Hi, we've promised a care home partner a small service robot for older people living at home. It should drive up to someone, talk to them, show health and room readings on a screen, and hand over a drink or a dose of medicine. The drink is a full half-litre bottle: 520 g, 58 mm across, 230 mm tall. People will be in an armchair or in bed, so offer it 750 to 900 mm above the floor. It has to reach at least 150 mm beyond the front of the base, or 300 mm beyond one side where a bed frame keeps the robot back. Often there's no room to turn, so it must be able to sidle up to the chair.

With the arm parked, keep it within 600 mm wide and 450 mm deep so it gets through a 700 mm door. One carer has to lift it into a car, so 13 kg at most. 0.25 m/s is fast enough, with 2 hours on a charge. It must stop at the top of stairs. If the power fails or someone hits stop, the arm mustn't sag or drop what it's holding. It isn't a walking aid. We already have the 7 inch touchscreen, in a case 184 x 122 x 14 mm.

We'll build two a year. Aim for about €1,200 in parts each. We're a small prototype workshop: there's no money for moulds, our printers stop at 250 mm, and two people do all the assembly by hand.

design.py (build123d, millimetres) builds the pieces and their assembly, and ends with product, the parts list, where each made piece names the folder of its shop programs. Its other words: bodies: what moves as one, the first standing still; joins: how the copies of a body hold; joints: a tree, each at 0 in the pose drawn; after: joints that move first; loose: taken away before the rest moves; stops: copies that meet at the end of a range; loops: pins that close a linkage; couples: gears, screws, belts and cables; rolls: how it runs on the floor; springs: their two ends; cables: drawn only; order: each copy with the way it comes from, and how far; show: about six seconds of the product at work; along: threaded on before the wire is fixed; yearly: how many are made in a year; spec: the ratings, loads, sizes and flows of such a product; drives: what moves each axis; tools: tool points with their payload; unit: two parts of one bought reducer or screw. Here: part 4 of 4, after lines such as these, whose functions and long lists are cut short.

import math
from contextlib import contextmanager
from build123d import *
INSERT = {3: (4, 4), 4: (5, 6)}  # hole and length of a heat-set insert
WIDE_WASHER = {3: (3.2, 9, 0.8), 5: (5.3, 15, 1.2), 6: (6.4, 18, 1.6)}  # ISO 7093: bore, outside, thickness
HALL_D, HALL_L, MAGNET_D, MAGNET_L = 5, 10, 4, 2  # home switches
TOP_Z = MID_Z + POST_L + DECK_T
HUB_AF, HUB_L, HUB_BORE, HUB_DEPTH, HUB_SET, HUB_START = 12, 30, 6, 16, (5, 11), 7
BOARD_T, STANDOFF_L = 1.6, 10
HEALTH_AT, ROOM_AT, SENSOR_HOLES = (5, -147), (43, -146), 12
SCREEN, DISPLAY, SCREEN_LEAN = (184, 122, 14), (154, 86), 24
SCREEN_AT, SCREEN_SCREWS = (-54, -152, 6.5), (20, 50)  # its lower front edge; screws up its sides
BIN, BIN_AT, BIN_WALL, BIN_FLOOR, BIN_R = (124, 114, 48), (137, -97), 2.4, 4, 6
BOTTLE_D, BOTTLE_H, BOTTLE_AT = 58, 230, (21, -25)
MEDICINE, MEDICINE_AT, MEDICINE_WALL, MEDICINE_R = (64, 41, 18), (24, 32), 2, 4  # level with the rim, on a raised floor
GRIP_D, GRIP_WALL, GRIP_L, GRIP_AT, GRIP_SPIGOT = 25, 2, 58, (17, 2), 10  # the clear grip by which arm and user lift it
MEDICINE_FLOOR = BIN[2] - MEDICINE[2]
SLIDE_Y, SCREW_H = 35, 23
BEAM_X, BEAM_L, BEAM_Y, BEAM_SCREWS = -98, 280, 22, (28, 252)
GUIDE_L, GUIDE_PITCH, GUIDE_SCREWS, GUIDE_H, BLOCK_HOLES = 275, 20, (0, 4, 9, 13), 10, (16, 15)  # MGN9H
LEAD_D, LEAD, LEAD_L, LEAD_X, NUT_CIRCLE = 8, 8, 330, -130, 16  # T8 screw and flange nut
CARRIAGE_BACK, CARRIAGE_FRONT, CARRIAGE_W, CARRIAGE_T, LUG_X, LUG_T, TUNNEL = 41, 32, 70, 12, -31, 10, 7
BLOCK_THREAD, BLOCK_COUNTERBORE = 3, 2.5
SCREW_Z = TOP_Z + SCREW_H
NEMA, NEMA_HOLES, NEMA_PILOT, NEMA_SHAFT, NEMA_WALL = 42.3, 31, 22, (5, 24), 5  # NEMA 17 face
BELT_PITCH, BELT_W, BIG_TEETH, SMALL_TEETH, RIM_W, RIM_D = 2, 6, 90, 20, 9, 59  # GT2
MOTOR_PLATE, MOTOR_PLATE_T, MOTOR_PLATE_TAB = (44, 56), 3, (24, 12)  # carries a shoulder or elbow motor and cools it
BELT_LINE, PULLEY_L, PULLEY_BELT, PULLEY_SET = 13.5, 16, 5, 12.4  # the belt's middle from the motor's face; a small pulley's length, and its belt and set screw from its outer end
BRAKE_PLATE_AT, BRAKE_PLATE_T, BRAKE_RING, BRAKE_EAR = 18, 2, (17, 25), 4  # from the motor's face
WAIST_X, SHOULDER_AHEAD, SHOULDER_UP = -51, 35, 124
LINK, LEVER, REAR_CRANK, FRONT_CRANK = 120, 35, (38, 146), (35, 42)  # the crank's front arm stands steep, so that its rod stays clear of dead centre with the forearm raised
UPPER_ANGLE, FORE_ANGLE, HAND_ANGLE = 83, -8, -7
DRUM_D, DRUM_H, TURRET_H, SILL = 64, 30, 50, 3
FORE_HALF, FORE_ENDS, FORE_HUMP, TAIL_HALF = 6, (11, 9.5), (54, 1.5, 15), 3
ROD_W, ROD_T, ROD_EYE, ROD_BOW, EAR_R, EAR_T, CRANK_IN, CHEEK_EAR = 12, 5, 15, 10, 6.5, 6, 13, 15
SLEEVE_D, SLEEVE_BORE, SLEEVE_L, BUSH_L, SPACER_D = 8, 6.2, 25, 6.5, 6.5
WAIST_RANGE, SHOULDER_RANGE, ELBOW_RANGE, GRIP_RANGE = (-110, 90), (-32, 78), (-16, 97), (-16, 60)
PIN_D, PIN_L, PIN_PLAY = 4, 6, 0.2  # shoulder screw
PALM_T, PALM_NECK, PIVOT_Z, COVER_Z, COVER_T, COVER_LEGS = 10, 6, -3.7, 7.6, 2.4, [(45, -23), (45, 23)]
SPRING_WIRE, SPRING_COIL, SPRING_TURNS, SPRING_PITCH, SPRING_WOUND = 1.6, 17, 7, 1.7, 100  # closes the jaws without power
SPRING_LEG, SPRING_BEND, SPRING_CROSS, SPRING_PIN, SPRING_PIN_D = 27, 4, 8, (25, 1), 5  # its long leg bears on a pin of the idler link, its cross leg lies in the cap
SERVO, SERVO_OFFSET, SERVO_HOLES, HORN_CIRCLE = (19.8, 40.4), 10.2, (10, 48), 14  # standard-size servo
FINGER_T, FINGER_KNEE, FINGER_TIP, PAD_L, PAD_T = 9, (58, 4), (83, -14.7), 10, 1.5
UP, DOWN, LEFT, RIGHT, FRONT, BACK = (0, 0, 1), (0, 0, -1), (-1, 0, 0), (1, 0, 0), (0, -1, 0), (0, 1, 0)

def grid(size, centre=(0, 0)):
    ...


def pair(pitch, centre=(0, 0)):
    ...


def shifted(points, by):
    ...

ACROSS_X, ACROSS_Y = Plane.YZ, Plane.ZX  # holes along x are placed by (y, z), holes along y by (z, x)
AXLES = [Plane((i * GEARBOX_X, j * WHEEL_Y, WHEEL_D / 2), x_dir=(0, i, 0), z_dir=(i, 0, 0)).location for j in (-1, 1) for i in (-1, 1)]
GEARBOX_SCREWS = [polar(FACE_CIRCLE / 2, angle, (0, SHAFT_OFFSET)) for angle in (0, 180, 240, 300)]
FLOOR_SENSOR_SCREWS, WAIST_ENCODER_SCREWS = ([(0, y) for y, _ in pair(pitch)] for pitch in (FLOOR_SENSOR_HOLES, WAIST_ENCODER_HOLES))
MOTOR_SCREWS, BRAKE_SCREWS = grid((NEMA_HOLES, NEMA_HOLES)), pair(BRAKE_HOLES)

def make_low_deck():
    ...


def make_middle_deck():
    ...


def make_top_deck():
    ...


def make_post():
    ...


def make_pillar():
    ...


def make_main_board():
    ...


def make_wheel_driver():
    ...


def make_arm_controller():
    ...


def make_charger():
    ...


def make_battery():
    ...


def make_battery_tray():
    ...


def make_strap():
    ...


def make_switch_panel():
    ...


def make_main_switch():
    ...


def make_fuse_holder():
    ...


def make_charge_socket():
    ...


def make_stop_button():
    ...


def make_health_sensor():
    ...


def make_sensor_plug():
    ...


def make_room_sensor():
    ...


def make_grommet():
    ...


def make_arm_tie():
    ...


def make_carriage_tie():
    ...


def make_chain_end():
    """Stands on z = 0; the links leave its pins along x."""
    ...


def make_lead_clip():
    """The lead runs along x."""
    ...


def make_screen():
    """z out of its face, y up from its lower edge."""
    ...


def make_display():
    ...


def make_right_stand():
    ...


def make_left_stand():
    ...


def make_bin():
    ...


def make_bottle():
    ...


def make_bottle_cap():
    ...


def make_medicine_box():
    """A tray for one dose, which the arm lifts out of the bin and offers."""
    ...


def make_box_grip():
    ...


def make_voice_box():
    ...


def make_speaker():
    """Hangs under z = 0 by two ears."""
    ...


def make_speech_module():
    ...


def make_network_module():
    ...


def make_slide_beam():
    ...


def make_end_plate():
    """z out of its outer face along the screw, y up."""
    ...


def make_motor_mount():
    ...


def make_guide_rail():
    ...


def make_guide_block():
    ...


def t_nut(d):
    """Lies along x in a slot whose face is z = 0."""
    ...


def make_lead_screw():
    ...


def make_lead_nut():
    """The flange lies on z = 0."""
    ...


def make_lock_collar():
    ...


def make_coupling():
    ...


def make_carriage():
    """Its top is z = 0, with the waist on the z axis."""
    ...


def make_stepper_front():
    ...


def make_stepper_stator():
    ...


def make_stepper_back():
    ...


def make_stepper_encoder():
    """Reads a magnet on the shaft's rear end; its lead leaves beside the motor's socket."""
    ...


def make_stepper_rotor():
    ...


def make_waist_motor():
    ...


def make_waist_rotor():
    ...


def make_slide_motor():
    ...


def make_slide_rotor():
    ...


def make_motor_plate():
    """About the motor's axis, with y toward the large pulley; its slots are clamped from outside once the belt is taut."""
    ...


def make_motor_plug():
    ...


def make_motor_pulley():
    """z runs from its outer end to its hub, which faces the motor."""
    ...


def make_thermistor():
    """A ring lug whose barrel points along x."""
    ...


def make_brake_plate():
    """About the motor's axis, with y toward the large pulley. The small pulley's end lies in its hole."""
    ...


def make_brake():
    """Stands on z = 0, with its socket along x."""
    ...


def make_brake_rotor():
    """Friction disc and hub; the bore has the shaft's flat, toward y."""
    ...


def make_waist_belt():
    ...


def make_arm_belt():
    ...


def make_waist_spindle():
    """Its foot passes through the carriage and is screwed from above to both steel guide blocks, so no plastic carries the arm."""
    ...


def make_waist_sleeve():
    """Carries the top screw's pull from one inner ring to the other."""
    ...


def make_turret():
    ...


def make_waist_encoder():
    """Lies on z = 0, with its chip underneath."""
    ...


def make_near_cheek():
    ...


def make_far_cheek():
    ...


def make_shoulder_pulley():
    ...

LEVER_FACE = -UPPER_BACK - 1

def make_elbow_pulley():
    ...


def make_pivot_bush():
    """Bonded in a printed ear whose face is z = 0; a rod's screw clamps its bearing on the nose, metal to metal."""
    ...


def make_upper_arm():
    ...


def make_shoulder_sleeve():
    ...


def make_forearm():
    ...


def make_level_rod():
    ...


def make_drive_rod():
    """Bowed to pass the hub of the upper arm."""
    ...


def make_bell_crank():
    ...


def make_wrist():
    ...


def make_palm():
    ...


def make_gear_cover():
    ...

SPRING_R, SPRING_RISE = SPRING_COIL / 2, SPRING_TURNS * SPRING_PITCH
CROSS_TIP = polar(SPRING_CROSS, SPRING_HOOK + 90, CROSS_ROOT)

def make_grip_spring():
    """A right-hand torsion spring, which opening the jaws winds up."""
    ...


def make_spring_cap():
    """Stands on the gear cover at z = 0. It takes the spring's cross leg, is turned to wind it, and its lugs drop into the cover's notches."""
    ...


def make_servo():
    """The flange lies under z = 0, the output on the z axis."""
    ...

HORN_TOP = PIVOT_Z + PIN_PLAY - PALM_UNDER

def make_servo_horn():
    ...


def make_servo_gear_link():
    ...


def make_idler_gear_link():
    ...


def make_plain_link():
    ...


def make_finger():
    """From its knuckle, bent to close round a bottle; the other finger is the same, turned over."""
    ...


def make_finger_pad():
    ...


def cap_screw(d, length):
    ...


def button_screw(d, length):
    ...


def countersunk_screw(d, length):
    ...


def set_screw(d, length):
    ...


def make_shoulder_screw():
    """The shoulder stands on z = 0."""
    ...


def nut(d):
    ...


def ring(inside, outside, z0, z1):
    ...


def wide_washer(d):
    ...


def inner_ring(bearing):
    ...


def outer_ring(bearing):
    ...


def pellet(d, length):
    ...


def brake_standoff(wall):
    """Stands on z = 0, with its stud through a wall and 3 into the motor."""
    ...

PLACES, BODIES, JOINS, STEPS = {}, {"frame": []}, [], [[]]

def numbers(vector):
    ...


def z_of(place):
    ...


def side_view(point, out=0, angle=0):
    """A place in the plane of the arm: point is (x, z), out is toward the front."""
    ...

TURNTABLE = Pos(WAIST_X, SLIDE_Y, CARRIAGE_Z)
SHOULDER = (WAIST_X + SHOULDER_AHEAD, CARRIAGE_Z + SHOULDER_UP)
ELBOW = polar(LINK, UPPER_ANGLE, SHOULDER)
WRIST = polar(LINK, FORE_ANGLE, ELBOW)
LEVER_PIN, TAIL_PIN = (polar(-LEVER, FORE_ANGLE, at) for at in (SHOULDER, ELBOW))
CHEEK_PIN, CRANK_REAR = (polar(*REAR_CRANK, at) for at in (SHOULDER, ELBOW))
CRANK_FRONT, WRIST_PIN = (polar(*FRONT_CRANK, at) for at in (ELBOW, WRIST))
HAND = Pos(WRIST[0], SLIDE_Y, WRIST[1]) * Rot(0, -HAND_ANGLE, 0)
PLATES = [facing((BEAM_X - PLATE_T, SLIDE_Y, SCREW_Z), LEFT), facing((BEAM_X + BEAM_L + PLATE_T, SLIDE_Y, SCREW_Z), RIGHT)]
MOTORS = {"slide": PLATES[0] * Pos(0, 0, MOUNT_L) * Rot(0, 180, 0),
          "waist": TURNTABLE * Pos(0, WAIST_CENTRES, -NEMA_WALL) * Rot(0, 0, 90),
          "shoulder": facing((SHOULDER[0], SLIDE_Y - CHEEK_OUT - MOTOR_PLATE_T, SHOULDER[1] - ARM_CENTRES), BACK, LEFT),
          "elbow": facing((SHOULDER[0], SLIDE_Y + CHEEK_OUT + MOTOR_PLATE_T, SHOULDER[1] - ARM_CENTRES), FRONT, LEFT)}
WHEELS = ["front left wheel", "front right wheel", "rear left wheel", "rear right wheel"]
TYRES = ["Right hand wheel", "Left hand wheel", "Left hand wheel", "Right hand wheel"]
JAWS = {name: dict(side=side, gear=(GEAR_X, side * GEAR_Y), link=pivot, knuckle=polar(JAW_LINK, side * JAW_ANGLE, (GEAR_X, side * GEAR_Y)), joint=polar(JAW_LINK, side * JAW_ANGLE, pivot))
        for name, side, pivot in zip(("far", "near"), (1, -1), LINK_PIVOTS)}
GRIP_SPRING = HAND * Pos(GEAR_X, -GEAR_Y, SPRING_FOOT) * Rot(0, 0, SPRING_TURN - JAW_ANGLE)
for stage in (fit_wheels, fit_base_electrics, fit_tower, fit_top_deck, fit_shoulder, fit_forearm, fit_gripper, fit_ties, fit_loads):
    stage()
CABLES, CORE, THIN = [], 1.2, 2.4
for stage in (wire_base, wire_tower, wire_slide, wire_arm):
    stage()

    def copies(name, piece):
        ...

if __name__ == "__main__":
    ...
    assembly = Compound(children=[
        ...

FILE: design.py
        *copies("Screw M3x10", button_screw(3, 10)),  # Screw M3x10
        *copies("Screw M3x14", button_screw(3, 14)),  # Screw M3x14
        *copies("Main board", make_main_board()),  # Main board
        *copies("Charger", make_charger()),  # Charger
        *copies("Wheel driver", make_wheel_driver()),  # Wheel driver
        *copies("Battery tray", make_battery_tray()),  # Battery tray
        *copies("Battery", make_battery()),  # Battery
        *copies("Strap", make_strap()),  # Strap
        *copies("Switch panel", make_switch_panel()),  # Switch panel
        *copies("Main switch", make_main_switch()),  # Main switch
        *copies("Fuse holder", make_fuse_holder()),  # Fuse holder
        *copies("Thin nut M12", nut(12)),  # Thin nut M12
        *copies("Charge socket", make_charge_socket()),  # Charge socket
        *copies("Thin nut M8", nut(8)),  # Thin nut M8
        *copies("Pillar", make_pillar()),  # Pillar
        *copies("Nylon washer M5", ring(5.3, 10, 0, 1)),  # Nylon washer M5
        *copies("Wide washer M5", wide_washer(5)),  # Wide washer M5
        *copies("Screw M5x20", button_screw(5, 20)),  # Screw M5x20
        *copies("Screw M5x16", button_screw(5, 16)),  # Screw M5x16
        *copies("Low deck", make_low_deck()),  # Low deck
        *copies("Grommet", make_grommet()),  # Grommet
        *copies("Post", make_post()),  # Post
        *copies("Middle deck", make_middle_deck()),  # Middle deck
        *copies("Arm controller", make_arm_controller()),  # Arm controller
        *copies("Health sensor", make_health_sensor()),  # Health sensor
        *copies("Room sensor", make_room_sensor()),  # Room sensor
        *copies("Sensor plug", make_sensor_plug()),  # Sensor plug
        *copies("Stop button", make_stop_button()),  # Stop button
        *copies("Thin nut M16", nut(16)),  # Thin nut M16
        *copies("Top deck", make_top_deck()),  # Top deck
        *copies("Chain end", make_chain_end()),  # Chain end
        *copies("Slide beam", make_slide_beam()),  # Slide beam
        *copies("T nut M3", t_nut(3)),  # T nut M3
        *copies("T nut M5", t_nut(5)),  # T nut M5
        *copies("Guide rail", make_guide_rail()),  # Guide rail
        *copies("Guide block", make_guide_block()),  # Guide block
        *copies("Cap screw M3x8", cap_screw(3, 8)),  # Cap screw M3x8
        *copies("Screw M5x12", button_screw(5, 12)),  # Screw M5x12
        *copies("Carriage", make_carriage()),  # Carriage
        *copies("Waist spindle", make_waist_spindle()),  # Waist spindle
        *copies("Wide washer M6", wide_washer(6)),  # Wide washer M6
        *copies("Screw M6x16", button_screw(6, 16)),  # Screw M6x16
        *copies("Magnet", pellet(MAGNET_D, MAGNET_L)),  # Magnet
        *copies("Home switch", pellet(HALL_D, HALL_L)),  # Home switch
        *copies("Lead screw", make_lead_screw()),  # Lead screw
        *copies("Lead nut", make_lead_nut()),  # Lead nut
        *copies("Waist motor", make_waist_motor()),  # Waist motor
        *copies("Waist rotor", make_waist_rotor()),  # Waist rotor
        *copies("Motor plate", make_motor_plate()),  # Motor plate
        *copies("Stepper front", make_stepper_front()),  # Stepper front
        *copies("Stepper stator", make_stepper_stator()),  # Stepper stator
        *copies("Stepper back", make_stepper_back()),  # Stepper back
        *copies("Stepper encoder", make_stepper_encoder()),  # Stepper encoder
        *copies("Stepper rotor", make_stepper_rotor()),  # Stepper rotor
        *copies("Thermistor", make_thermistor()),  # Thermistor
        *copies("Waist brake post", brake_standoff(NEMA_WALL)),  # Waist brake post
        *copies("Arm brake post", brake_standoff(MOTOR_PLATE_T)),  # Arm brake post
        *copies("Brake plate", make_brake_plate()),  # Brake plate
        *copies("Brake", make_brake()),  # Brake
        *copies("Brake rotor", make_brake_rotor()),  # Brake rotor
        *copies("Washer M3", ring(3.2, 7, 0, 0.5)),  # Washer M3
        *copies("Screw M3x8", button_screw(3, 8)),  # Screw M3x8
        *copies("Motor pulley", make_motor_pulley()),  # Motor pulley
        *copies("Set screw M3x5", set_screw(3, 5)),  # Set screw M3x5
        *copies("Motor plug", make_motor_plug()),  # Motor plug
        *copies("Screw M3x12", button_screw(3, 12)),  # Screw M3x12
        *copies("End plate", make_end_plate()),  # End plate
        *copies("Inner ring 688", inner_ring("688")),  # Inner ring 688
        *copies("Outer ring 688", outer_ring("688")),  # Outer ring 688
        *copies("Lock collar", make_lock_collar()),  # Lock collar
        *copies("Coupling", make_coupling()),  # Coupling
        *copies("Motor mount", make_motor_mount()),  # Motor mount
        *copies("Slide motor", make_slide_motor()),  # Slide motor
        *copies("Slide rotor", make_slide_rotor()),  # Slide rotor
        *copies("Cap screw M4x55", cap_screw(4, 55)),  # Cap screw M4x55
        *copies("Voice box", make_voice_box()),  # Voice box
        *copies("Speaker", make_speaker()),  # Speaker
        *copies("Speech module", make_speech_module()),  # Speech module
        *copies("Network module", make_network_module()),  # Network module
        *copies("Screw M3x20", button_screw(3, 20)),  # Screw M3x20
        *copies("Screen", make_screen()),  # Screen
        *copies("Display", make_display()),  # Display
        *copies("Left stand", make_left_stand()),  # Left stand
        *copies("Right stand", make_right_stand()),  # Right stand
        *copies("Bin", make_bin()),  # Bin
        *copies("Turret", make_turret()),  # Turret
        *copies("Insert M4", ring(4, INSERT[4][0], -INSERT[4][1], 0)),  # Insert M4
        *copies("Inner ring 6802", inner_ring("6802")),  # Inner ring 6802
        *copies("Outer ring 6802", outer_ring("6802")),  # Outer ring 6802
        *copies("Waist sleeve", make_waist_sleeve()),  # Waist sleeve
        *copies("Encoder magnet", pellet(MAGNET_D, MAGNET_L)),  # Encoder magnet
        *copies("Waist encoder", make_waist_encoder()),  # Waist encoder
        *copies("Waist belt", make_waist_belt()),  # Waist belt
        *copies("Near cheek", make_near_cheek()),  # Near cheek
        *copies("Cheek bush", ring(6.1, SLEEVE_D, 0, BUSH_L)),  # Cheek bush
        *copies("Lock nut M3", nut(3)),  # Lock nut M3
        *copies("Screw M4x10", button_screw(4, 10)),  # Screw M4x10
        *copies("Cap screw M6x80", cap_screw(6, 80)),  # Cap screw M6x80
        *copies("Upper arm", make_upper_arm()),  # Upper arm
        *copies("Insert M3", ring(3, INSERT[3][0], -INSERT[3][1], 0)),  # Insert M3
        *copies("Shoulder pulley", make_shoulder_pulley()),  # Shoulder pulley
        *copies("Countersunk M3x20", countersunk_screw(3, 20)),  # Countersunk M3x20
        *copies("Inner ring 686", inner_ring("686")),  # Inner ring 686
        *copies("Outer ring 686", outer_ring("686")),  # Outer ring 686
        *copies("Shoulder sleeve", make_shoulder_sleeve()),  # Shoulder sleeve
        *copies("Pivot bush", make_pivot_bush()),  # Pivot bush
        *copies("Level rod", make_level_rod()),  # Level rod
        *copies("Inner ring 623", inner_ring("623")),  # Inner ring 623
        *copies("Outer ring 623", outer_ring("623")),  # Outer ring 623
        *copies("Cap screw M3x12", cap_screw(3, 12)),  # Cap screw M3x12
        *copies("Shim 6", ring(6.1, 8, 0, 1)),  # Shim 6
        *copies("Elbow pulley", make_elbow_pulley()),  # Elbow pulley
        *copies("Spacer 6", ring(6.1, 8, 0, 6)),  # Spacer 6
        *copies("Drive rod", make_drive_rod()),  # Drive rod
        *copies("Far cheek", make_far_cheek()),  # Far cheek
        *copies("Lock nut M6", nut(6)),  # Lock nut M6
        *copies("Arm belt", make_arm_belt()),  # Arm belt
        *copies("Forearm", make_forearm()),  # Forearm
        *copies("Inner ring 624", inner_ring("624")),  # Inner ring 624
        *copies("Outer ring 624", outer_ring("624")),  # Outer ring 624
        *copies("Spacer 4", ring(4.1, SPACER_D, 0, 2)),  # Spacer 4
        *copies("Bell crank", make_bell_crank()),  # Bell crank
        *copies("Cap screw M4x40", cap_screw(4, 40)),  # Cap screw M4x40
        *copies("Wrist", make_wrist()),  # Wrist
        *copies("Cap screw M4x30", cap_screw(4, 30)),  # Cap screw M4x30
        *copies("Palm", make_palm()),  # Palm
        *copies("Servo", make_servo()),  # Servo
        *copies("Servo horn", make_servo_horn()),  # Servo horn
        *copies("Servo gear link", make_servo_gear_link()),  # Servo gear link
        *copies("Plain link", make_plain_link()),  # Plain link
        *copies("Shoulder screw", make_shoulder_screw()),  # Shoulder screw
        *copies("Finger", make_finger()),  # Finger
        *copies("Finger pad", make_finger_pad()),  # Finger pad
        *copies("Idler gear link", make_idler_gear_link()),  # Idler gear link
        *copies("Grip spring", make_grip_spring()),  # Grip spring
        *copies("Gear cover", make_gear_cover()),  # Gear cover
        *copies("Spring cap", make_spring_cap()),  # Spring cap
        *copies("Arm tie", make_arm_tie()),  # Arm tie
        *copies("Carriage tie", make_carriage_tie()),  # Carriage tie
        *copies("Lead clip", make_lead_clip()),  # Lead clip
        *copies("Medicine box", make_medicine_box()),  # Medicine box
        *copies("Box grip", make_box_grip()),  # Box grip
        *copies("Bottle", make_bottle()),  # Bottle
        *copies("Bottle cap", make_bottle_cap()),  # Bottle cap
    ])


def made(material, finish):
    return {"material": material, "finish": finish}


def bought(name, finish, grams, *threads, **more):
    return {"bought": name, "finish": finish, "grams": grams, **({"threads": sum(threads, [])} if threads else {}), **more}


def tapped(d, z0, z1, at=((0, 0),), on=Plane.XY, male=False, pitch=None):
    return [{"male": male, "d": d, "pitch": pitch or {3: 0.5, 4: 0.7, 5: 0.8, 6: 1}[d], "from": numbers(on.from_local_coords((x, y, z0))), "to": numbers(on.from_local_coords((x, y, z1)))} for x, y in at]


def hinge(name, on, moves, at, axis, span=None):
    return {"name": name, "type": "hinge", "on": on, "moves": moves, "at": numbers(at), "axis": numbers(axis), **({"range": list(span)} if span else {})}


def arm_hinge(name, on, moves, point, out=0, span=None):
    return hinge(name, on, moves, side_view(point, out).position, BACK, span)


def in_hand(point):
    return (HAND * Pos(*point, PIVOT_Z + PIN_L / 2)).position


BOTTLE_XY, GRIP_XY = shifted([BOTTLE_AT], BIN_AT)[0], shifted(shifted([GRIP_AT], MEDICINE_AT), BIN_AT)[0]
GRASP, BOTTLE_GRASP_H, BOTTLE_LIFT, MEDICINE_GRASP_H, MEDICINE_LIFT = (145.5, 0, PIVOT_Z - FINGER_T / 2), 140, 60, 82, 24


def grasp_at(point, height, slide=0):
    """Joint values that put the grasp over a point, at a height above the top deck."""
    dx, dy = point[0] - WAIST_X - slide, point[1] - SLIDE_Y
    hand = (HAND * Pos(*GRASP)).position - HAND.position
    ahead, up = math.hypot(dx, dy) - SHOULDER_AHEAD - hand.X, TOP_Z + height - SHOULDER[1] - hand.Z
    mean, spread = math.degrees(math.atan2(up, ahead)), math.degrees(math.acos(math.hypot(ahead, up) / (2 * LINK)))
    return {"slide": slide, "waist": round(math.degrees(math.atan2(dy, dx)), 1), "shoulder": round(UPPER_ANGLE - mean - spread, 1), "elbow": round(FORE_ANGLE - mean + spread, 1)}


def at_medicine(rise):
    return grasp_at(GRIP_XY, MEDICINE_GRASP_H + rise, SLIDE_RANGE[0] + 0.5)


def at_bottle(rise):
    return grasp_at(BOTTLE_XY, BOTTLE_GRASP_H + rise)


ORANGE, BLACK, WHITE, ANODISED = "#ff5f1a plastic", "black plastic", "white plastic", "black anodised"
MADE = {
    **dict.fromkeys(("Base deck", "Low deck", "Middle deck", "Top deck"), made("acrylic", "clear")),
    **dict.fromkeys(("Post", "Slide beam"), made("aluminium 6063-T6", ANODISED)),
    **dict.fromkeys(("Pillar", "Waist spindle", "Waist sleeve", "Shoulder sleeve"), made("aluminium 6061-T6", "aluminium")),
    "End plate": made("aluminium 6061-T6", ANODISED),
    "Motor bracket": made("mild steel S235", "black paint"),
    "Motor plate": made("aluminium 5052-H32", "#ff5f1a paint"),
    "Brake plate": made("mild steel S235", "zinc steel"),
    "Grip spring": made("spring steel", "steel"),
    **dict.fromkeys(("Wheel hub", "Pivot bush"), made("brass C360", "brass")),
    "Box grip": made("acrylic", "clear"),
    "Main board": made("FR4", "green plastic"),
    "Finger pad": made("rubber", "black rubber"),
    **dict.fromkeys(("Carriage", "Turret", "Near cheek", "Far cheek", "Shoulder pulley", "Elbow pulley", "Upper arm", "Forearm", "Level rod", "Drive rod", "Bell crank", "Wrist",
                     "Servo gear link", "Idler gear link", "Plain link", "Finger", "Bin", "Voice box", "Sensor holder"), made("PETG", ORANGE)),
    **dict.fromkeys(("Motor mount", "Palm", "Gear cover", "Spring cap", "Battery tray", "Switch panel"), made("PETG", BLACK)),
    **dict.fromkeys(("Left stand", "Right stand", "Medicine box"), made("PETG", WHITE)),
}
STANDARD = {
    "Cap screw M3x12": "ISO4762 M3x12", "Cap screw M3x8": "ISO4762 M3x8", "Cap screw M4x30": "ISO4762 M4x30", "Cap screw M4x40": "ISO4762 M4x40",
    "Cap screw M4x55": "ISO4762 M4x55", "Countersunk M3x20": "ISO10642 M3x20", "Inner ring 623": "BEARING 623", "Inner ring 624": "BEARING 624",
    "Inner ring 6802": "BEARING 6802", "Inner ring 686": "BEARING 686", "Inner ring 688": "BEARING 688", "Insert M3": "INSERT M3x4",
    "Insert M4": "INSERT M4x6", "Lock nut M3": "ISO10511 M3", "Lock nut M4": "ISO10511 M4", "Lock nut M6": "ISO7040 M6",
    "Magnet": "MAGNET 4x2", "Nylon washer M4": "NYLON M4", "Nylon washer M5": "NYLON M5", "Outer ring 623": "BEARING 623",
    "Outer ring 624": "BEARING 624", "Outer ring 6802": "BEARING 6802", "Outer ring 686": "BEARING 686", "Outer ring 688": "BEARING 688",
    "Screw M3x10": "ISO7380 M3x10", "Screw M3x12": "ISO7380 M3x12", "Screw M3x6": "ISO7380 M3x6", "Screw M3x8": "ISO7380 M3x8",
    "Screw M4x10": "ISO7380 M4x10", "Screw M4x16": "ISO7380 M4x16", "Screw M5x12": "ISO7380 M5x12", "Screw M5x16": "ISO7380 M5x16",
    "Screw M3x20": "ISO7380 M3x20", "Cap screw M6x80": "ISO4762 M6x80", "Set screw M3x4": "ISO4026 M3x4", "Set screw M3x5": "ISO4026 M3x5",
    "Tapping screw 13": "TAPPING 2.9x13", "Tapping screw 9": "TAPPING 2.9x9.5", "Thin nut M12": "ISO4035 M12x1", "Thin nut M8": "ISO4035 M8x1",
    "Washer M3": "ISO7089 M3", "Screw M3x14": "ISO7380 M3x14", "Screw M4x20": "ISO7380 M4x20", "Screw M5x20": "ISO7380 M5x20",
    "Set screw M3x3": "ISO4026 M3x3", "Tapping screw 16": "TAPPING 2.9x16",
}
WAIST_STEPPER, STEPPER, SLIDE_STEPPER = (f"NEMA 17 stepper motor, {size}" for size in ("34 long, 0.28 N m, 1.3 A", "38 long, 0.42 N m, 1.5 A, with magnetic encoder", "48 long, 0.5 N m, 1.5 A"))
GEARMOTOR, HOBBY_SERVO = "DC gear motor 37 mm, 12 V, 90:1, 66 rpm, 1.8 N m and 1.5 A at stall, with Hall encoder", "standard servo with metal gears, 6 V, 1.5 N m and 2 A at stall, with 25T disc horn"
GUIDE, SCREW_SET, TOUCHSCREEN = "linear guide MGN9H, 275 long", "lead screw T8, lead 8, 330 long, with brass flange nut", "serial touchscreen, 7 inch, 5 V 2.5 W, in its case"
BRAKE = "spring-applied brake 37 x 14, 0.32 N m, 12 V 5 W, lifts from 9 V, with hub for a 5 mm shaft with flat"
FACE_THREADS = tapped(3, 0, -4.5, MOTOR_SCREWS)
BOUGHT = {
    "Gearmotor": bought(GEARMOTOR, "steel", 190, tapped(3, 0, -5, GEARBOX_SCREWS)),
    "Gearmotor shaft": bought(GEARMOTOR, "steel", 6),
    "Left hand wheel": bought("mecanum wheel 100 mm, left hand, 12 mm hexagon", "black rubber", 210),
    "Right hand wheel": bought("mecanum wheel 100 mm, right hand, 12 mm hexagon", "black rubber", 210),
    "Wheel driver": bought("dual H-bridge motor driver module, 12 V, 2 x 3.5 A, with current limit set by resistor, current output and encoder sockets", "#20242a plastic", 28),
    "Arm controller": bought("stepper controller board, 12 V, 5 V logic, four TMC2209 drivers of 1.4 A, three switched outputs, encoder and thermistor inputs, 6 V 3 A servo regulator", "#1d5c3a plastic", 105),
    "Charger": bought("charger module for a 3S pack, 15 to 24 V in, 12.6 V 2 A out, with 3 A fuse and blocking diode", "#20242a plastic", 18),
    "Battery": bought("lithium-ion battery pack 3S4P, 11.1 V 10 Ah, with protection board, thermistor and XT30 socket", "#24303f plastic", 610),
    "Strap": bought("hook and loop strap 20 mm", "black fabric", 4, material="fabric"),
    "Main switch": bought("round snap-in rocker switch 20 mm, 12 V DC 20 A", BLACK, 6, material="PA6"),
    "Charge socket": {"bought": "JACK 5.5x2.1"},
    "Fuse holder": bought("panel fuse holder 5 x 20 with 10 A fuse", BLACK, 8, tapped(12, 0, -11, male=True, pitch=1)),
    "Stop button": bought("latching stop button 16 mm, normally closed, 3 A, with keyed plug", "red plastic", 18, tapped(16, 0, -15, male=True, pitch=1)),
    "Thin nut M16": bought("panel nut M16 x 1", BLACK, 2, tapped(16, 0, 3, pitch=1)),
    "Distance sensor": bought("infrared distance sensor GP2Y0A41, 40 to 300 mm, 5 V", BLACK, 4),
    "Floor sensor": bought("infrared floor sensor GP2Y0D810 in its case, switches at 100 mm, 3.3 V", BLACK, 4, tapped(3, 0, -7, FLOOR_SENSOR_SCREWS)),
    "Sensor plug": bought("keyed plug, 4 ways", WHITE, 0.5, material="PA6"),
    "Health sensor": bought("finger sensor for pulse, blood oxygen and temperature, 3.3 V", BLACK, 9, tapped(3, 0, 6, pair(SENSOR_HOLES))),
    "Room sensor": bought("room sensor for temperature, humidity and gas, 5 V", WHITE, 8, tapped(3, 0, 6, pair(SENSOR_HOLES))),
    "Grommet": bought("grommet 20 x 16 for a 5 mm panel", "black rubber", 1.5, material="rubber"),
    "Base grommet": bought("grommet 20 x 16 for an 8 mm panel", "black rubber", 1.6, material="rubber"),
    **dict.fromkeys(("Arm tie", "Carriage tie"), bought("cable tie 2.5 x 100", BLACK, 0.2, material="PA6", flexible=True)),
    "Chain end": bought("end bracket of a cable chain 10 x 20, R28, 10 links of 20, sold with the chain", BLACK, 14, material="PA6"),
    "Lead clip": bought("self-adhesive cable clip 10 x 10", BLACK, 0.3, material="PA6"),
    "Screen": bought(TOUCHSCREEN, "#0a1020 plastic", 170, *[tapped(3, side * SCREEN[0] / 2, side * (SCREEN[0] / 2 - 6), [(y, -SCREEN[2] / 2) for y in SCREEN_SCREWS], ACROSS_X) for side in (-1, 1)]),
    "Display": bought(TOUCHSCREEN, "#22c4f5 plastic", 160),
    "Speaker": bought("boxed speaker 4 ohm 3 W", "#77786c plastic", 24),
    "Speech module": bought("offline speech recogniser module with microphone and 3 W amplifier, 5 V", "green plastic", 8),
    "Network module": bought("Wi-Fi module ESP8266, 5 V", "blue plastic", 6),
    "Bottle": bought("drinking bottle 500 ml, full", "clear", 518, material="PET", prop=True),
    "Bottle cap": bought("bottle cap 28 mm", WHITE, 2, material="PP", prop=True),
    "Guide rail": bought(GUIDE, "blackened steel", 100),
    "Guide block": bought(GUIDE, "blackened steel", 26, tapped(3, GUIDE_H, GUIDE_H - BLOCK_THREAD, grid(BLOCK_HOLES))),
    "T nut M3": bought("T-slot nut M3, slot 6", "zinc steel", 2.5, tapped(3, -0.8, -5.1)),
    "T nut M5": bought("T-slot nut M5, slot 6", "zinc steel", 2.3, tapped(5, -0.8, -5.1)),
    "Lead screw": bought(SCREW_SET, "stainless steel", 105),
    "Lead nut": bought(SCREW_SET, "brass", 12),
    "Lock collar": bought("stepped lock collar 8 x 14", ANODISED, 2, tapped(3, 7, LEAD_D / 2, [(4.5, 0)], ACROSS_Y)),
    "Coupling": bought("helical beam coupling 5 x 8", ANODISED, 14, tapped(3, 9.5, LEAD_D / 2, [(4, 0)], ACROSS_Y), tapped(3, 9.5, NEMA_SHAFT[0] / 2, [(21, 0)], ACROSS_Y)),
    "Stepper front": bought(STEPPER, "aluminium", 30, FACE_THREADS),
    "Stepper stator": bought(STEPPER, "blackened steel", 155),
    "Stepper back": bought(STEPPER, "aluminium", 30),
    "Stepper encoder": bought(STEPPER, "dark grey plastic", 8),
    "Stepper rotor": bought(STEPPER, "steel", 65),
    "Brake": bought(BRAKE, "blackened steel", 66),
    "Brake rotor": bought(BRAKE, "steel", 4),
    **{f"{name} brake post": bought(f"hexagon standoff M3 x {BRAKE_PLATE_AT - wall}, stud {wall + 3} long", "zinc steel", 2.4,
                                    tapped(3, BRAKE_PLATE_AT - wall, BRAKE_PLATE_AT - wall - 6), tapped(3, 0, -wall - 3, male=True)) for name, wall in (("Waist", NEMA_WALL), ("Arm", MOTOR_PLATE_T))},
    "Thermistor": bought("thermistor NTC 10k in an M3 ring lug, two-core lead", "zinc steel", 0.6),
    "Waist encoder": bought("absolute angle sensor module AS5600, 12 bit, 5 V", "#20242a plastic", 3),
    "Encoder magnet": bought("magnet 4 x 2, magnetised across", "steel", 0.2),
    "Screw M6x16": {"bought": "ISO7380 M6x16", "finish": "stainless steel"},
    "Waist motor": bought(WAIST_STEPPER, "blackened steel", 170, FACE_THREADS),
    "Waist rotor": bought(WAIST_STEPPER, "steel", 50),
    "Slide motor": bought(SLIDE_STEPPER, "blackened steel", 270, FACE_THREADS),
    "Slide rotor": bought(SLIDE_STEPPER, "steel", 85),
    "Motor plug": bought("keyed plug JST PH, 6 ways", WHITE, 0.4, material="PA6"),
    "Motor pulley": bought("GT2 pulley, 20 teeth, bore 5", "aluminium", 6, tapped(3, 8, NEMA_SHAFT[0] / 2, [(PULLEY_SET, 0)], ACROSS_Y)),
    "Waist belt": bought("GT2 timing belt 240 x 6", "black rubber", 2, material="rubber"),
    "Arm belt": bought("GT2 timing belt 220 x 6", "black rubber", 2, material="rubber"),
    "Home switch": bought("potted Hall switch 5 x 10, 5 V, three-core lead", BLACK, 0.5),
    "Servo": bought(HOBBY_SERVO, BLACK, 55),
    "Servo horn": bought(HOBBY_SERVO, ANODISED, 5, tapped(3, HORN_TOP, HORN_TOP - 2.5, [(0, y) for y, _ in pair(HORN_CIRCLE)])),
    "Shoulder screw": bought("shoulder screw 4 x 6, M3, with locking patch", "blackened steel", 1.6, tapped(3, 0, -4, male=True)),
    "Standoff": bought("hexagon standoff M3 x 10", "brass", 1.2, tapped(3, 0, STANDOFF_L)),
    "Spacer 4": bought("spacer 4.1 x 6.5 x 2", "steel", 0.3),
    "Spacer 6": bought("spacer 6.1 x 8 x 6", "steel", 1),
    "Cheek bush": bought("spacer 6.1 x 8 x 6.5", "steel", 1),
    "Shim 6": bought("shim 6.1 x 8 x 1", "steel", 0.2),
    **{f"Wide washer M{d}": bought("washer ISO 7093, {} x {} x {}".format(*WIDE_WASHER[d]), "zinc steel", grams) for d, grams in ((3, 0.35), (5, 1.5), (6, 2.8))},
}
SLIDE_RANGE = (BEAM_X - WAIST_X + CARRIAGE_BACK, BEAM_X + BEAM_L - WAIST_X - CARRIAGE_FRONT)
BELT_DRIVES = {"waist": ("Turret-1", "Waist belt-1", "carriage", 60), "shoulder": ("Shoulder pulley-1", "Arm belt-1", "turret", 45), "elbow": ("Elbow pulley-1", "Arm belt-2", "turret", 60)}
BELT_RATIO, RUNNING = BIG_TEETH / SMALL_TEETH, 0.7  # a turning stepper gives that share of its holding torque
ARM_MOTORS = {"waist": ("Waist motor-1", "Waist rotor-1", 0.28), "shoulder": ("Stepper stator-1", "Stepper rotor-1", 0.42 * 1.4 / 1.5),
              "elbow": ("Stepper stator-2", "Stepper rotor-2", 0.42 * 1.4 / 1.5)}  # with the N m that they hold at the set current
END_STOPS = {"waist": (WAIST_RANGE, "Turret-1", "Carriage-1"), "shoulder": (SHOULDER_RANGE, "Shoulder pulley-1", "Near cheek-1"), "elbow": (ELBOW_RANGE, "Elbow pulley-1", "Far cheek-1")}
HAND_UP = z_of(HAND)

product = {
    "name": "Elderly care home service robot",
    "yearly": 2,
    "pieces": {**{name: {"folder": name.lower().replace(" ", "_"), **how} for name, how in MADE.items()}, **{name: {"bought": size} for name, size in STANDARD.items()}, **BOUGHT},
    "bodies": BODIES,
    "joins": JOINS,

    "joints": [
        *[hinge(name, "frame", name, (at * Pos(0, 0, HUB_START)).position, RIGHT) for name, at in zip(WHEELS, AXLES)],
        {"name": "slide", "type": "slide", "on": "frame", "moves": "carriage", "at": [WAIST_X, SLIDE_Y, SCREW_Z], "axis": list(RIGHT), "range": list(SLIDE_RANGE)},
        hinge("lead screw", "frame", "lead screw", PLATES[0].position, RIGHT),
        hinge("waist", "carriage", "turret", (TURNTABLE * Pos(0, 0, TURRET_H / 2)).position, UP, WAIST_RANGE),
        # The two ranges are linked: the controller keeps 37 to 150 degrees between upper arm and forearm. Each is given at the pose that frees all of it
        {**arm_hinge("shoulder", "turret", "upper arm", SHOULDER, 0, SHOULDER_RANGE), "after": {"elbow": 17}},
        {**arm_hinge("elbow", "turret", "lever", SHOULDER, LEVER_FACE - 6, ELBOW_RANGE), "after": {"shoulder": 45}},
        *[hinge(f"{name} rotor", on, f"{name} rotor", MOTORS[name].position, UP if name == "waist" else BACK) for name, (_, _, on, _) in BELT_DRIVES.items()],
        arm_hinge("forearm", "upper arm", "forearm", ELBOW),
        arm_hinge("drive rod", "lever", "drive rod", LEVER_PIN, LEVER_FACE + 4),
        arm_hinge("bell crank", "upper arm", "bell crank", ELBOW, CRANK_IN + 3),
        arm_hinge("rear rod", "turret", "rear rod", CHEEK_PIN, CRANK_IN - 4),
        arm_hinge("wrist", "forearm", "wrist", WRIST),
        arm_hinge("front rod", "bell crank", "front rod", CRANK_FRONT, CRANK_IN + EAR_T + 4),
        hinge("gripper", "wrist", "far gear", in_hand(JAWS["far"]["gear"]), HAND_UP, GRIP_RANGE),
        hinge("near gear", "wrist", "near gear", in_hand(JAWS["near"]["gear"]), HAND_UP),
        *[hinge(f"{name} finger", f"{name} gear", f"{name} finger", in_hand(jaw["knuckle"]), HAND_UP) for name, jaw in JAWS.items()],
        *[hinge(f"{name} link", "wrist", f"{name} link", in_hand(jaw["link"]), HAND_UP) for name, jaw in JAWS.items()],
        {"name": "bottle", "type": "slide", "on": "frame", "moves": "bottle", "at": [*BOTTLE_XY, TOP_Z + BIN_FLOOR], "axis": list(UP), "range": [0, BOTTLE_LIFT], "loose": True},
        {"name": "medicine", "type": "slide", "on": "frame", "moves": "medicine", "at": [*GRIP_XY, TOP_Z + MEDICINE_FLOOR], "axis": list(UP), "range": [0, MEDICINE_LIFT], "loose": True},
    ],
    "loops": [
        {"between": ["drive rod", "forearm"], "at": numbers(side_view(TAIL_PIN, -TAIL_HALF - 4).position), "axis": list(BACK)},
        {"between": ["rear rod", "bell crank"], "at": numbers(side_view(CRANK_REAR, CRANK_IN - 4).position), "axis": list(BACK)},
        {"between": ["front rod", "wrist"], "at": numbers(side_view(WRIST_PIN, CRANK_IN + EAR_T + 4).position), "axis": list(BACK)},
        *[{"between": [f"{name} link", f"{name} finger"], "at": numbers(in_hand(jaw["joint"])), "axis": HAND_UP} for name, jaw in JAWS.items()],
    ],
    "couples": [
        {"follows": "lead screw", "drive": "slide", "ratio": -360 / LEAD, "between": ["Lead screw-1", "Lead nut-1"], "unit": True},
        *[{"follows": f"{name} rotor", "drive": name, "between": [f"Motor pulley-{k}", wheel], "belt": band} for k, (name, (wheel, band, _, _)) in enumerate(BELT_DRIVES.items(), 1)],
        {"follows": "near gear", "drive": "gripper", "ratio": -1, "between": ["Idler gear link-1", "Servo gear link-1"]},
    ],
    # The spring gives 0.24 N m with the jaws shut, 0.32 on the bottle and 0.47 wide open
    "springs": [{"copy": "Grip spring-1", "from": ["near gear", numbers((GRIP_SPRING * Pos(SPRING_R, -SPRING_LEG, SPRING_WIRE / 2)).position)],
                 "to": ["wrist", numbers((GRIP_SPRING * Pos(*CROSS_TIP, SPRING_RISE + SPRING_WIRE / 2)).position)]}],
    # Each home switch answers over the last degrees before a stop, so no joint can be left beyond it
    "stops": [*[{"joint": "slide", "at": end, "between": ["Carriage-1", f"End plate-{k}"]} for k, end in enumerate(SLIDE_RANGE, 1)],
              *[{"joint": name, "at": end, "between": meet} for name, (span, *meet) in END_STOPS.items() for end in span]],
    # The mecanum wheels also drive sideways and turn on the spot
    "rolls": {"along": list(FRONT), "wheels": [[name, f"{tyre}-{k // 2 + 1}"] for k, (name, tyre) in enumerate(zip(WHEELS, TYRES))]},
    # The wheels give 0.31 m/s at most, about a third of the energy that would tip the robot. It is run at 0.25 m/s, or 0.125 m/s sideways, and 0.5 m/s2, and brakes 150 mm before what a sensor sees.
    # It stops on a rise in current or a lean of 1 degree. A floor sensor at each corner sees a step down 45 mm ahead of the wheel, but only 15 mm outside it, and it stops in 12 from full speed.
    # A full bottle asks 1 N m of the shoulder and 0.9 of the elbow; each brake holds 1.44 at its joint, and stops the loaded waist in 4 degrees.
    # Spring and servo press with 7 N a jaw, which holds 1.7 times the bottle's weight at a friction coefficient of 0.63; the spring alone holds 1.2 times.
    # Below about 0.55 the spring alone lets the bottle slip, so a wet one may fall when the power fails.
    # The encoders follow the arm when a hand moves it, so it keeps its place. While it offers a load they feel a pull of 3 N as the rotor's lag, and the jaws open.
    "drives": [
        *[{"joint": name, "by": [f"Gearmotor-{k}", f"Gearmotor shaft-{k}"], "rated": 0.4, "peak": 0.4, "speed": 360} for k, name in enumerate(WHEELS, 1)],
        {"joint": "slide", "by": ["Slide motor-1", "Slide rotor-1"], "rated": 70, "peak": 110, "speed": 50},
        *[{"joint": name, "by": by, "rated": round(RUNNING * holding * BELT_RATIO, 2), "peak": round(holding * BELT_RATIO, 2), "speed": BELT_DRIVES[name][3], "brake": True}
          for name, (*by, holding) in ARM_MOTORS.items()],
        {"joint": "gripper", "by": ["Servo-1", "Servo horn-1"], "rated": 0.5, "peak": 1.5, "speed": 60},
    ],
    "tools": [{"on": "Palm-1", "at": numbers((HAND * Pos(*GRASP)).position), "payload_kg": 0.52}],
    "cables": CABLES,
    # The belts are closed loops: each is laid round its small pulley before the brake goes on, wound over the large pulley's flange, and pulled taut before its slots are clamped
    # Bearings and bushes in printed seats are bonded with epoxy, which cures with the bolt in place.
    # Set screws and the screws in gearboxes, hubs, posts, brakes and pivot bushes have a locking patch.
    # Torques: M6 2.5 N m; M5 in the decks 0.8 N m (5 MPa under its washer); M3 metal to metal 0.6 N m; M3 and M4 on PETG or acrylic 0.2 N m.
    "order": STEPS[0],
    "show": [
        {"move": {"roll": 300, "slide": 85, "waist": 25, "gripper": 45}, "seconds": 1.4},
        {"move": {"slide": 0, "waist": -10, "gripper": -9}, "seconds": 1.2},
        *[{"move": at_medicine(rise), "seconds": 0.4} for rise in (150, 90, 16, 0)],
        {"move": {"gripper": -12.6}, "seconds": 0.2},
        *[{"move": {**at_medicine(rise), "medicine": rise}, "seconds": 0.12, "steady": True} for rise in (8, 16, MEDICINE_LIFT, 16, 8, 0)],
        {"move": {"gripper": -9}, "seconds": 0.2},
        *[{"move": at_medicine(rise), "seconds": 0.3} for rise in (16, 90, 180)],
        {"move": {**at_bottle(122), "gripper": 50}, "seconds": 0.5},
        *[{"move": at_bottle(rise), "seconds": 0.3} for rise in (80, 38, 0)],
        {"move": {"gripper": 11}, "seconds": 0.3},
        *[{"move": {**at_bottle(rise), "bottle": rise}, "seconds": 0.1, "steady": True} for rise in range(10, BOTTLE_LIFT + 1, 10)],
    ],
    "spec": {"grams": 11600, "volts": 11.1, "run_hours": 2},
}
